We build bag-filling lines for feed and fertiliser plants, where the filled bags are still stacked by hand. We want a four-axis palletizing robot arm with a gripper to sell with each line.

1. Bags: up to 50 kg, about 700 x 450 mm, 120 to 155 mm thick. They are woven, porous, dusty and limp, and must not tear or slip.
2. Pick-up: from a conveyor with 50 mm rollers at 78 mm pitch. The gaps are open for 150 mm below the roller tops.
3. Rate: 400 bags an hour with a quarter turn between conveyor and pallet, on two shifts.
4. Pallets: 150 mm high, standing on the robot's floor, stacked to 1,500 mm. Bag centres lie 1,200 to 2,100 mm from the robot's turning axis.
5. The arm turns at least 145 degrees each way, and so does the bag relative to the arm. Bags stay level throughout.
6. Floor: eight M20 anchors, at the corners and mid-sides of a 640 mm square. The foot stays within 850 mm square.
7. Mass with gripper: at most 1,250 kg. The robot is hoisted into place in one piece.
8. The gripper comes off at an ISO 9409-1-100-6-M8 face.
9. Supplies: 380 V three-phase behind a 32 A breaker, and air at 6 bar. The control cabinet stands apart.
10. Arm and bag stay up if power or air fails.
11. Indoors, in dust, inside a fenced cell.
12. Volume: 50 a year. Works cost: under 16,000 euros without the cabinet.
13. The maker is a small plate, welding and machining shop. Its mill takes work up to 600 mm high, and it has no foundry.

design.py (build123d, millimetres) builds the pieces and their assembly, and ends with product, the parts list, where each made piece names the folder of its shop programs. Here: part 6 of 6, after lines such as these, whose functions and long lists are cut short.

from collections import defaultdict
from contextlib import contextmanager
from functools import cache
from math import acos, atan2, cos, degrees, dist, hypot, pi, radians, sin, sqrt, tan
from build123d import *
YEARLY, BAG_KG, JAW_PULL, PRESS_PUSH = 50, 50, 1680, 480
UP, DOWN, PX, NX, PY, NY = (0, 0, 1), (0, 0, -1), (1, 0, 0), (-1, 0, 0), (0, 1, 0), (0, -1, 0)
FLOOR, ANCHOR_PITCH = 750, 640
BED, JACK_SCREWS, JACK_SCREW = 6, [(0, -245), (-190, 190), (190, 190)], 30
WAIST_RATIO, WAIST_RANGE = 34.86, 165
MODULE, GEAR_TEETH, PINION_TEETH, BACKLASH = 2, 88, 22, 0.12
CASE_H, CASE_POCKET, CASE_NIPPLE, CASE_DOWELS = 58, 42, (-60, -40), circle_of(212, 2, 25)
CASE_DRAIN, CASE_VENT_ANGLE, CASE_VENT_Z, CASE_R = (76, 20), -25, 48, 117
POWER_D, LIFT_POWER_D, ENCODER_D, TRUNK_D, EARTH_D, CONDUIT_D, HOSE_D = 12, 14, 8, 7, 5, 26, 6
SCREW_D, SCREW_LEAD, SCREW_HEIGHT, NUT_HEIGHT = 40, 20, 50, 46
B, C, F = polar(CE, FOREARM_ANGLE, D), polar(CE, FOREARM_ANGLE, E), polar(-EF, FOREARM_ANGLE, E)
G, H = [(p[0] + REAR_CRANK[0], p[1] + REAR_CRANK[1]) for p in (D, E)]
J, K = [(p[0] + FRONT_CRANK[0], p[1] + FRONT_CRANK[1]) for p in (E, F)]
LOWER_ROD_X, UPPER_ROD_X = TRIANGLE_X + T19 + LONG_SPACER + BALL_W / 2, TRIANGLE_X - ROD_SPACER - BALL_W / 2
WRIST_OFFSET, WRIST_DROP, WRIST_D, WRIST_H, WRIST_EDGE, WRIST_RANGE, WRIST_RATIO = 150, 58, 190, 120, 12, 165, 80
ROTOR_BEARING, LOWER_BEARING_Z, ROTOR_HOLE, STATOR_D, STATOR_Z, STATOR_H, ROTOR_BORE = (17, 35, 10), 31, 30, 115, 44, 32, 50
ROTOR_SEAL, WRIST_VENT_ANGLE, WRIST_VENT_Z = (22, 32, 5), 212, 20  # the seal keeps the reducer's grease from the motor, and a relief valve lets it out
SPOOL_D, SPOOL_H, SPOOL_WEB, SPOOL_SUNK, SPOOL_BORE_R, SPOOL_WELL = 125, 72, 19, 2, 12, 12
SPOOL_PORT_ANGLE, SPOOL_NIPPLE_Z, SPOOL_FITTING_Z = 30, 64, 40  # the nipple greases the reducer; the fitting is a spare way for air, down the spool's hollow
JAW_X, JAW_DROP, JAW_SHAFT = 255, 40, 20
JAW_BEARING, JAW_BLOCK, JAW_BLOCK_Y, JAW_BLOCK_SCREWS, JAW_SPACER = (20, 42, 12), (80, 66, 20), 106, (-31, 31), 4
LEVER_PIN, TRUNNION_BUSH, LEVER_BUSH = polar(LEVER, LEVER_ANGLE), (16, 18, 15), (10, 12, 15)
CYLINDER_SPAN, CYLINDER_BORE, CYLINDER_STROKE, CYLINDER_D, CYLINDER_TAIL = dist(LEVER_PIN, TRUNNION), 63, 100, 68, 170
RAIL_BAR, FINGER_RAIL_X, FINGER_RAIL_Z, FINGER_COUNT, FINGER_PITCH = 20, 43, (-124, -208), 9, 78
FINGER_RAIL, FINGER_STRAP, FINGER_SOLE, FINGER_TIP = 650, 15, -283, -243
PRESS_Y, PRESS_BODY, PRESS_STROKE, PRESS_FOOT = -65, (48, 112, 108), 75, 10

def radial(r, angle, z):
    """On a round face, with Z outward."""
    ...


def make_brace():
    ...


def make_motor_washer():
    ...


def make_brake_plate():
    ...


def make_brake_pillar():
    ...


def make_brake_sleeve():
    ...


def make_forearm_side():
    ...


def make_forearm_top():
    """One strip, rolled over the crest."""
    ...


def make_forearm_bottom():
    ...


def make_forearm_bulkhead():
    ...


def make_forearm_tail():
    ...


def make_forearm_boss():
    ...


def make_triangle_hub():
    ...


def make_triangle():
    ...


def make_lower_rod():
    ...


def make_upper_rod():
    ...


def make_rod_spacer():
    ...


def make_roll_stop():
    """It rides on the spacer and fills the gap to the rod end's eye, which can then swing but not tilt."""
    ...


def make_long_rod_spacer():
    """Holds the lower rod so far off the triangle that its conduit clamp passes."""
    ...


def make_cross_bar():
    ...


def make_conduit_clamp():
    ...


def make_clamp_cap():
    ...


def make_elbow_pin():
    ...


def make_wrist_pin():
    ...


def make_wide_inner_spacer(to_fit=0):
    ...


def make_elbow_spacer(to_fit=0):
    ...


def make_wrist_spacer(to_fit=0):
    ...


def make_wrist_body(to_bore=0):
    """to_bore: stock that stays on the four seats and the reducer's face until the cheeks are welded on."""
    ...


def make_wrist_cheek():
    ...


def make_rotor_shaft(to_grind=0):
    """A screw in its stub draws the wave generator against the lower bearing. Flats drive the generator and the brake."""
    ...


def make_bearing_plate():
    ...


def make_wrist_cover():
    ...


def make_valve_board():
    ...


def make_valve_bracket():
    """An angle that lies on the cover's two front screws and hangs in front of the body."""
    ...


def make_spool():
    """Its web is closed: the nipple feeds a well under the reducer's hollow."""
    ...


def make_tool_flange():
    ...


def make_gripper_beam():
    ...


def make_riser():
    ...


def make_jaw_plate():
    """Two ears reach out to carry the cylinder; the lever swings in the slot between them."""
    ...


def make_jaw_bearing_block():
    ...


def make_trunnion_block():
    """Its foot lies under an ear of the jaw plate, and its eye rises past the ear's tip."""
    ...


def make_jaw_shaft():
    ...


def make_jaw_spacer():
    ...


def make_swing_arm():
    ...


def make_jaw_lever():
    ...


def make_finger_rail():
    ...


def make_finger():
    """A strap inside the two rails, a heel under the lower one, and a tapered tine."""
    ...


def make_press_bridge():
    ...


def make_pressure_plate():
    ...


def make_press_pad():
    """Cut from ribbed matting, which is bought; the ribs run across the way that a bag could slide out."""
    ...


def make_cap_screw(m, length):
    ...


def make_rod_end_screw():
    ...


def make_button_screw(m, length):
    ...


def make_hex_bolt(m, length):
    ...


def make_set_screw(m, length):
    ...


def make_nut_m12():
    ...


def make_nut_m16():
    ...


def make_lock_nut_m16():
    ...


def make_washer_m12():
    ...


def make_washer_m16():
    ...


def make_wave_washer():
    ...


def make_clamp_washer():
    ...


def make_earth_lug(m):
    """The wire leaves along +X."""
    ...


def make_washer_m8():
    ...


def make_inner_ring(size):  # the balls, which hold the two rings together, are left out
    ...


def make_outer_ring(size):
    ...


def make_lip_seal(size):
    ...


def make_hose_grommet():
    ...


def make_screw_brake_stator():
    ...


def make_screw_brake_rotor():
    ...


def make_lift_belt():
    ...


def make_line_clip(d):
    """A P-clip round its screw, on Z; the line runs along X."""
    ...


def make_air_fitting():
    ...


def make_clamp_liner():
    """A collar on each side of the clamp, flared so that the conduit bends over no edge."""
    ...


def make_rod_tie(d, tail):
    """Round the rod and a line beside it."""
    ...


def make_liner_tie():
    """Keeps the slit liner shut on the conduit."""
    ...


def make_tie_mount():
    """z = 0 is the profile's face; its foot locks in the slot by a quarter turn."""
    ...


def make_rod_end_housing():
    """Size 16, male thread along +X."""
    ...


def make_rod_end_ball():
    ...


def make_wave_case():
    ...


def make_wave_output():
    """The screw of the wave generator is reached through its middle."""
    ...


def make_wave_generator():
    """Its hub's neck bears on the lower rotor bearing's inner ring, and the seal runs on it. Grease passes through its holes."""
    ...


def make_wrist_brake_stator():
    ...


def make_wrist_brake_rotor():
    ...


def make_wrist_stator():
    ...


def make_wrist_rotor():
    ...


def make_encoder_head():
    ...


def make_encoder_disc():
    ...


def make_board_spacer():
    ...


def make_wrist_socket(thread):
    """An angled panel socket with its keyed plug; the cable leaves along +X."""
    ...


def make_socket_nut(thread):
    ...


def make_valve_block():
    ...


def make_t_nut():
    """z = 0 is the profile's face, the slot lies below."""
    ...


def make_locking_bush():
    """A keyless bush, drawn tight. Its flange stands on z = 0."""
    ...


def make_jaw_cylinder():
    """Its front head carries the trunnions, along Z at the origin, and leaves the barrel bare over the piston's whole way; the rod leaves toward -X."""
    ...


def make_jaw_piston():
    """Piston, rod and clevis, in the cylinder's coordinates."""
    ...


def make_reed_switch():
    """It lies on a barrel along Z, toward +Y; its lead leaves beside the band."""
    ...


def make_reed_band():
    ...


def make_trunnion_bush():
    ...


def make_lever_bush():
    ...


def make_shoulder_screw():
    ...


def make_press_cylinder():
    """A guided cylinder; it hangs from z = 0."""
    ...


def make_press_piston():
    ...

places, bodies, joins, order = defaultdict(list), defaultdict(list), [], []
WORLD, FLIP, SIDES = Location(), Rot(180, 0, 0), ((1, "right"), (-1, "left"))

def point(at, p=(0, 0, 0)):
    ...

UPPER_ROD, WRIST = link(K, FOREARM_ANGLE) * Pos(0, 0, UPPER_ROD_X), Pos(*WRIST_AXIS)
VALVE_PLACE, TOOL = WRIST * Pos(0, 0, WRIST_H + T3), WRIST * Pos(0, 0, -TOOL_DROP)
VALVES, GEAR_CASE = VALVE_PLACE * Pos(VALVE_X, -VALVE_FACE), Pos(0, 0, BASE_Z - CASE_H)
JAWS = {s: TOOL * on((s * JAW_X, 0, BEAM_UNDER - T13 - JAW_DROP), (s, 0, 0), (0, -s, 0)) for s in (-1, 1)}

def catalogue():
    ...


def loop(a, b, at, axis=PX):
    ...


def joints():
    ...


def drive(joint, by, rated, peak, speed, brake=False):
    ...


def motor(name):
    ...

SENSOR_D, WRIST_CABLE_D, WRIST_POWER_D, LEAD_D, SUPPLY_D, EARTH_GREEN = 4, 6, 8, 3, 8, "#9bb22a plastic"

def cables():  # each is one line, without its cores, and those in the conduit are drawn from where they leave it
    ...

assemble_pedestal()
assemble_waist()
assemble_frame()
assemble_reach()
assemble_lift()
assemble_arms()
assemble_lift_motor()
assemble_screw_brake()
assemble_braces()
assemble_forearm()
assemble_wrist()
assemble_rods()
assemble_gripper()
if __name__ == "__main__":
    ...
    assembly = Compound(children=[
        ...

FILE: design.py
        *[at * make_motor_washer() for at in places["Motor washer"]],  # Motor washer
        *[at * make_lift_belt() for at in places["Lift belt"]],  # Lift belt
        *[at * make_brake_plate() for at in places["Brake plate"]],  # Brake plate
        *[at * make_brake_pillar() for at in places["Brake pillar"]],  # Brake pillar
        *[at * make_brake_sleeve() for at in places["Brake sleeve"]],  # Brake sleeve
        *[at * make_screw_brake_stator() for at in places["Screw brake stator"]],  # Screw brake stator
        *[at * make_screw_brake_rotor() for at in places["Screw brake rotor"]],  # Screw brake rotor
        *[at * make_brace() for at in places["Brace"]],  # Brace
        *[at * make_forearm_bottom() for at in places["Forearm bottom"]],  # Forearm bottom
        *[at * make_forearm_bulkhead() for at in places["Forearm bulkhead"]],  # Forearm bulkhead
        *[at * make_forearm_side() for at in places["Forearm side"]],  # Forearm side
        *[at * make_forearm_top() for at in places["Forearm top"]],  # Forearm top
        *[at * make_forearm_boss() for at in places["Forearm boss"]],  # Forearm boss
        *[at * make_forearm_tail() for at in places["Forearm tail"]],  # Forearm tail
        *[at * make_wide_inner_spacer() for at in places["Wide inner spacer"]],  # Wide inner spacer
        *[at * make_elbow_spacer() for at in places["Elbow spacer"]],  # Elbow spacer
        *[at * make_wrist_spacer() for at in places["Wrist spacer"]],  # Wrist spacer
        *[at * make_triangle() for at in places["Triangle"]],  # Triangle
        *[at * make_triangle_hub() for at in places["Triangle hub"]],  # Triangle hub
        *[at * make_elbow_pin() for at in places["Elbow pin"]],  # Elbow pin
        *[at * make_wrist_body() for at in places["Wrist body"]],  # Wrist body
        *[at * make_wrist_cheek() for at in places["Wrist cheek"]],  # Wrist cheek
        *[at * make_wrist_stator() for at in places["Wrist stator"]],  # Wrist stator
        *[at * make_rotor_shaft() for at in places["Rotor shaft"]],  # Rotor shaft
        *[at * make_wrist_rotor() for at in places["Wrist rotor"]],  # Wrist rotor
        *[at * make_inner_ring(ROTOR_BEARING) for at in places["Rotor bearing inner ring"]],  # Rotor bearing inner ring
        *[at * make_outer_ring(ROTOR_BEARING) for at in places["Rotor bearing outer ring"]],  # Rotor bearing outer ring
        *[at * make_wave_washer() for at in places["Wave washer"]],  # Wave washer
        *[at * make_bearing_plate() for at in places["Bearing plate"]],  # Bearing plate
        *[at * make_earth_lug(4) for at in places["Earth lug 4"]],  # Earth lug 4
        *[at * make_wrist_brake_stator() for at in places["Wrist brake stator"]],  # Wrist brake stator
        *[at * make_wrist_brake_rotor() for at in places["Wrist brake rotor"]],  # Wrist brake rotor
        *[at * make_encoder_disc() for at in places["Encoder disc"]],  # Encoder disc
        *[at * make_encoder_head() for at in places["Encoder head"]],  # Encoder head
        *[at * make_board_spacer() for at in places["Board spacer"]],  # Board spacer
        *[at * make_valve_board() for at in places["Valve board"]],  # Valve board
        *[at * make_wrist_cover() for at in places["Wrist cover"]],  # Wrist cover
        *[at * make_wrist_socket(16) for at in places["Wrist socket"]],  # Wrist socket
        *[at * make_socket_nut(16) for at in places["Socket nut"]],  # Socket nut
        *[at * make_wrist_socket(12) for at in places["Encoder socket"]],  # Encoder socket
        *[at * make_socket_nut(12) for at in places["Small socket nut"]],  # Small socket nut
        *[at * make_wrist_socket(20) for at in places["Power socket"]],  # Power socket
        *[at * make_socket_nut(20) for at in places["Power socket nut"]],  # Power socket nut
        *[at * make_wrist_socket(12) for at in places["Valve socket"]],  # Valve socket
        *[at * make_valve_bracket() for at in places["Valve bracket"]],  # Valve bracket
        *[at * make_valve_block() for at in places["Valve block"]],  # Valve block
        *[at * make_line_clip(WRIST_CABLE_D) for at in places["Cable clip"]],  # Cable clip
        *[at * make_wave_case() for at in places["Wave reducer case"]],  # Wave reducer case
        *[at * make_wave_output() for at in places["Wave reducer output"]],  # Wave reducer output
        *[at * make_wave_generator() for at in places["Wave generator"]],  # Wave generator
        *[at * make_clamp_washer() for at in places["Clamp washer"]],  # Clamp washer
        *[at * make_spool() for at in places["Spool"]],  # Spool
        *[at * make_lip_seal(ROTOR_SEAL) for at in places["Rotor seal"]],  # Rotor seal
        *[at * make_air_fitting() for at in places["Air fitting"]],  # Air fitting
        *[at * make_wrist_pin() for at in places["Wrist pin"]],  # Wrist pin
        *[at * make_lower_rod() for at in places["Lower rod"]],  # Lower rod
        *[at * make_conduit_clamp() for at in places["Conduit clamp"]],  # Conduit clamp
        *[at * make_clamp_cap() for at in places["Clamp cap"]],  # Clamp cap
        *[at * make_clamp_liner() for at in places["Clamp liner"]],  # Clamp liner
        *[at * make_liner_tie() for at in places["Liner tie"]],  # Liner tie
        *[at * make_rod_end_housing() for at in places["Rod end housing"]],  # Rod end housing
        *[at * make_rod_end_ball() for at in places["Rod end ball"]],  # Rod end ball
        *[at * make_upper_rod() for at in places["Upper rod"]],  # Upper rod
        *[at * make_rod_spacer() for at in places["Rod spacer"]],  # Rod spacer
        *[at * make_roll_stop() for at in places["Roll stop"]],  # Roll stop
        *[at * make_rod_end_screw() for at in places["Rod end screw"]],  # Rod end screw
        *[at * make_long_rod_spacer() for at in places["Long rod spacer"]],  # Long rod spacer
        *[at * make_cross_bar() for at in places["Cross bar"]],  # Cross bar
        *[at * make_rod_tie(SUPPLY_D, 50) for at in places["Hose tie"]],  # Hose tie
        *[at * make_rod_tie(CONDUIT_D, 1) for at in places["Conduit tie"]],  # Conduit tie
        *[at * make_gripper_beam() for at in places["Gripper beam"]],  # Gripper beam
        *[at * make_t_nut() for at in places["T-nut"]],  # T-nut
        *[at * make_riser() for at in places["Riser"]],  # Riser
        *[at * make_tie_mount() for at in places["Tie mount"]],  # Tie mount
        *[at * make_tool_flange() for at in places["Tool flange"]],  # Tool flange
        *[at * make_hose_grommet() for at in places["Hose grommet"]],  # Hose grommet
        *[at * make_jaw_shaft() for at in places["Jaw shaft"]],  # Jaw shaft
        *[at * make_jaw_lever() for at in places["Jaw lever"]],  # Jaw lever
        *[at * make_lever_bush() for at in places["Lever bush"]],  # Lever bush
        *[at * make_locking_bush() for at in places["Locking bush"]],  # Locking bush
        *[at * make_jaw_bearing_block() for at in places["Jaw bearing block"]],  # Jaw bearing block
        *[at * make_inner_ring(JAW_BEARING) for at in places["Jaw bearing inner ring"]],  # Jaw bearing inner ring
        *[at * make_outer_ring(JAW_BEARING) for at in places["Jaw bearing outer ring"]],  # Jaw bearing outer ring
        *[at * make_jaw_spacer() for at in places["Jaw spacer"]],  # Jaw spacer
        *[at * make_swing_arm() for at in places["Swing arm"]],  # Swing arm
        *[at * make_jaw_cylinder() for at in places["Jaw cylinder"]],  # Jaw cylinder
        *[at * make_jaw_piston() for at in places["Jaw piston"]],  # Jaw piston
        *[at * make_reed_switch() for at in places["Reed switch"]],  # Reed switch
        *[at * make_reed_band() for at in places["Reed band"]],  # Reed band
        *[at * make_shoulder_screw() for at in places["Clevis screw"]],  # Clevis screw
        *[at * make_trunnion_block() for at in places["Trunnion block"]],  # Trunnion block
        *[at * make_trunnion_bush() for at in places["Trunnion bush"]],  # Trunnion bush
        *[at * make_jaw_plate() for at in places["Jaw plate"]],  # Jaw plate
        *[at * make_press_bridge() for at in places["Press bridge"]],  # Press bridge
        *[at * make_press_cylinder() for at in places["Press cylinder"]],  # Press cylinder
        *[at * make_press_piston() for at in places["Press piston"]],  # Press piston
        *[at * make_pressure_plate() for at in places["Pressure plate"]],  # Pressure plate
        *[at * make_press_pad() for at in places["Press pad"]],  # Press pad
        *[at * make_finger_rail() for at in places["Finger rail"]],  # Finger rail
        *[at * make_finger() for at in places["Finger"]],  # Finger
        *[at * make_hex_bolt(12, 35) for at in places["Bolt M12x35"]],  # Bolt M12x35
        *[at * make_button_screw(4, 6) for at in places["Button screw M4x6"]],  # Button screw M4x6
        *[at * make_button_screw(5, 10) for at in places["Button screw M5x10"]],  # Button screw M5x10
        *[at * make_button_screw(6, 16) for at in places["Button screw M6x16"]],  # Button screw M6x16
        *[at * make_button_screw(6, 30) for at in places["Button screw M6x30"]],  # Button screw M6x30
        *[at * make_button_screw(8, 30) for at in places["Button screw M8x30"]],  # Button screw M8x30
        *[at * make_button_screw(8, 35) for at in places["Button screw M8x35"]],  # Button screw M8x35
        *[at * make_button_screw(8, 45) for at in places["Button screw M8x45"]],  # Button screw M8x45
        *[at * make_lock_nut_m16() for at in places["Lock nut M16"]],  # Lock nut M16
        *[at * make_nut_m12() for at in places["Nut M12"]],  # Nut M12
        *[at * make_nut_m16() for at in places["Nut M16"]],  # Nut M16
        *[at * make_cap_screw(3, 8) for at in places["Screw M3x8"]],  # Screw M3x8
        *[at * make_cap_screw(3, 12) for at in places["Screw M3x12"]],  # Screw M3x12
        *[at * make_cap_screw(3, 25) for at in places["Screw M3x25"]],  # Screw M3x25
        *[at * make_cap_screw(3, 35) for at in places["Screw M3x35"]],  # Screw M3x35
        *[at * make_cap_screw(4, 8) for at in places["Screw M4x8"]],  # Screw M4x8
        *[at * make_cap_screw(4, 10) for at in places["Screw M4x10"]],  # Screw M4x10
        *[at * make_cap_screw(4, 20) for at in places["Screw M4x20"]],  # Screw M4x20
        *[at * make_cap_screw(4, 40) for at in places["Screw M4x40"]],  # Screw M4x40
        *[at * make_cap_screw(5, 12) for at in places["Screw M5x12"]],  # Screw M5x12
        *[at * make_cap_screw(5, 16) for at in places["Screw M5x16"]],  # Screw M5x16
        *[at * make_cap_screw(5, 20) for at in places["Screw M5x20"]],  # Screw M5x20
        *[at * make_cap_screw(5, 25) for at in places["Screw M5x25"]],  # Screw M5x25
        *[at * make_cap_screw(5, 30) for at in places["Screw M5x30"]],  # Screw M5x30
        *[at * make_cap_screw(5, 45) for at in places["Screw M5x45"]],  # Screw M5x45
        *[at * make_cap_screw(6, 12) for at in places["Screw M6x12"]],  # Screw M6x12
        *[at * make_cap_screw(6, 16) for at in places["Screw M6x16"]],  # Screw M6x16
        *[at * make_cap_screw(6, 20) for at in places["Screw M6x20"]],  # Screw M6x20
        *[at * make_cap_screw(6, 30) for at in places["Screw M6x30"]],  # Screw M6x30
        *[at * make_cap_screw(8, 12) for at in places["Screw M8x12"]],  # Screw M8x12
        *[at * make_cap_screw(8, 20) for at in places["Screw M8x20"]],  # Screw M8x20
        *[at * make_cap_screw(8, 22) for at in places["Screw M8x22"]],  # Screw M8x22
        *[at * make_cap_screw(8, 25) for at in places["Screw M8x25"]],  # Screw M8x25
        *[at * make_cap_screw(8, 30) for at in places["Screw M8x30"]],  # Screw M8x30
        *[at * make_cap_screw(8, 35) for at in places["Screw M8x35"]],  # Screw M8x35
        *[at * make_cap_screw(8, 50) for at in places["Screw M8x50"]],  # Screw M8x50
        *[at * make_cap_screw(8, 70) for at in places["Screw M8x70"]],  # Screw M8x70
        *[at * make_cap_screw(10, 25) for at in places["Screw M10x25"]],  # Screw M10x25
        *[at * make_cap_screw(10, 30) for at in places["Screw M10x30"]],  # Screw M10x30
        *[at * make_cap_screw(10, 35) for at in places["Screw M10x35"]],  # Screw M10x35
        *[at * make_cap_screw(10, 45) for at in places["Screw M10x45"]],  # Screw M10x45
        *[at * make_cap_screw(10, 75) for at in places["Screw M10x75"]],  # Screw M10x75
        *[at * make_cap_screw(12, 30) for at in places["Screw M12x30"]],  # Screw M12x30
        *[at * make_cap_screw(12, 35) for at in places["Screw M12x35"]],  # Screw M12x35
        *[at * make_cap_screw(12, 40) for at in places["Screw M12x40"]],  # Screw M12x40
        *[at * make_cap_screw(12, 55) for at in places["Screw M12x55"]],  # Screw M12x55
        *[at * make_cap_screw(12, 75) for at in places["Screw M12x75"]],  # Screw M12x75
        *[at * make_cap_screw(12, 80) for at in places["Screw M12x80"]],  # Screw M12x80
        *[at * make_cap_screw(12, 120) for at in places["Screw M12x120"]],  # Screw M12x120
        *[at * make_cap_screw(12, 130) for at in places["Screw M12x130"]],  # Screw M12x130
        *[at * make_cap_screw(16, 40) for at in places["Screw M16x40"]],  # Screw M16x40
        *[at * make_cap_screw(16, 45) for at in places["Screw M16x45"]],  # Screw M16x45
        *[at * make_cap_screw(16, 50) for at in places["Screw M16x50"]],  # Screw M16x50
        *[at * make_cap_screw(16, 55) for at in places["Screw M16x55"]],  # Screw M16x55
        *[at * make_cap_screw(16, 65) for at in places["Screw M16x65"]],  # Screw M16x65
        *[at * make_cap_screw(16, 80) for at in places["Screw M16x80"]],  # Screw M16x80
        *[at * make_set_screw(5, 6) for at in places["Set screw M5x6"]],  # Set screw M5x6
        *[at * make_set_screw(5, 10) for at in places["Set screw M5x10"]],  # Set screw M5x10
        *[at * make_set_screw(12, JACK_SCREW) for at in places["Set screw M12x30"]],  # Set screw M12x30
        *[at * make_washer_m8() for at in places["Washer M8"]],  # Washer M8
        *[at * make_washer_m12() for at in places["Washer M12"]],  # Washer M12
        *[at * make_washer_m16() for at in places["Washer M16"]],  # Washer M16
    ])

    product = {
        "name": "Four-axis bag palletizing robot with fork gripper",
        "yearly": YEARLY,
        "pieces": catalogue(),
        "bodies": bodies,
        "joins": joins,
        "joints": joints(),
        "loops": [loop("short link", "rear arm", (0, *B)), loop("rear arm", "forearm", (0, *C)), loop("lower rod", "triangle", (LOWER_ROD_X, *H)), loop("upper rod", "wrist", (UPPER_ROD_X, *K)),
                  *[loop(f"{name} piston", f"{name} jaw", point(JAWS[side], LEVER_PIN), PY) for side, name in SIDES]],
        "couples": [
            {"follows": "waist gear", "drive": "waist", "ratio": WAIST_RATIO, "between": ["Waist reducer input-1", "Waist reducer output-1"], "unit": True},
            {"follows": "waist rotor", "drive": "waist gear", "ratio": -GEAR_TEETH / PINION_TEETH, "between": ["Waist pinion-1", "Waist gear-1"]},
            {"follows": "reach screw", "drive": "reach", "ratio": 360 / SCREW_LEAD, "between": ["Reach screw-1", "Reach nut-1"], "unit": True},
            {"follows": "reach rotor", "drive": "reach screw", "between": ["Reach motor pulley-1", "Reach screw pulley-1"], "belt": "Reach belt-1"},
            {"follows": "lift screw", "drive": "lift", "ratio": -360 / SCREW_LEAD, "between": ["Lift screw-1", "Lift nut-1"], "unit": True},
            {"follows": "lift rotor", "drive": "lift screw", "between": ["Lift motor pulley-1", "Lift screw pulley-1"], "belt": "Lift belt-1"},
            {"follows": "wrist rotor", "drive": "wrist", "ratio": -WRIST_RATIO, "between": ["Wave generator-1", "Wave reducer output-1"], "unit": True},
        ],
        # At the joint: motor torque x ratio x 0.8 for the reducers, 0.9 for belt and screw. Weight and payload ask 12 kN of the lift at most, and 5 kN of the reach.
        "drives": [
            drive("waist", motor("Waist"), 1670, 3100, 120, brake=True),
            drive("reach", motor("Reach"), 6780, 20000, 333, brake=True),
            drive("lift", motor("Lift"), 16100, 30000, 333, brake=True),  # rated up to 250 mm/s; from there it falls to 12.1 kN at full speed
            drive("wrist", ["Wrist stator-1", "Wrist rotor-1"], 150, 390, 225, brake=True),
            drive("right stroke", ["Jaw cylinder-1", "Jaw piston-1"], JAW_PULL, 1870, 200),  # a cylinder has no peak: these are its pull and its push at 6 bar
            drive("left stroke", ["Jaw cylinder-2", "Jaw piston-2"], JAW_PULL, 1870, 200),
            drive("press", ["Press cylinder-1", "Press piston-1"], 360, PRESS_PUSH, 300),  # likewise
        ],
        "tools": [{"on": "Tool flange-1", "at": point(JAWS[1], (-JAW_X, FINGER_SOLE + 80, 0)), "payload_kg": BAG_KG}],  # a full bag; with the gripper, 103 kg at the flange
        "cables": cables(),
        "order": order,
        "stands": False,
        "mounted": ["Floor plate-1"],  # by eight M20 anchors, which are the site's and are left out
        "carries": [{"on": [f"Finger-{k + 1}" for k in range(2 * FINGER_COUNT)], "newtons": 10 * BAG_KG + PRESS_PUSH}],
        "spec": {
            "grams": 1075000,
            "volts": 380, "watts": 12450,  # the four motors together; the supply's breakers and overload trips are in the cabinet
            "mates": [["Spool-1", "PCD 100"], ["Floor plate-1", f"holes {ANCHOR_PITCH}"]],
            # Each reducer's grease goes from its nipple to its relief valve
            "flows": [{"of": "grease", "bar": 0.2, "in": point(nipple, (0, 0, -14)), "out": point(valve, (0, 0, -14))} for nipple, valve in (
                (GEAR_CASE * Pos(*CASE_NIPPLE) * FLIP, GEAR_CASE * radial(CASE_R, CASE_VENT_ANGLE, CASE_VENT_Z)),
                (TOOL * radial(SPOOL_D / 2, SPOOL_PORT_ANGLE, SPOOL_NIPPLE_Z), WRIST * radial(WRIST_D / 2, WRIST_VENT_ANGLE, WRIST_VENT_Z)))],
            # Bag, press and its own weight turn a jaw open with 78 N m; its cylinder holds it shut with 168
            "work": [{"drive": f"{name} stroke", "by": "fluid", "out": f"{name} jaw", "travel": 60, "newtons": 78000, "rated": JAW_PULL} for _, name in SIDES],
        },
        "show": [
            {"move": {"reach": 60, "lift": 110, "right stroke": CYLINDER_STROKE, "left stroke": CYLINDER_STROKE, "press": PRESS_STROKE}, "seconds": 0.9},
            {"move": {"right stroke": 0, "left stroke": 0, "press": 0}, "seconds": 0.5},
            {"move": {"reach": -20, "lift": -70}, "seconds": 0.9},
            {"move": {"waist": -90, "wrist": 90, "reach": 110}, "seconds": 1.6},
            {"move": {"lift": 170}, "seconds": 1.1},
            {"move": {"right stroke": CYLINDER_STROKE, "left stroke": CYLINDER_STROKE}, "seconds": 0.5},
            {"move": {"waist": 0, "wrist": 0, "reach": 0, "lift": 0, "right stroke": 0, "left stroke": 0}, "seconds": 1.6},
        ],
    }
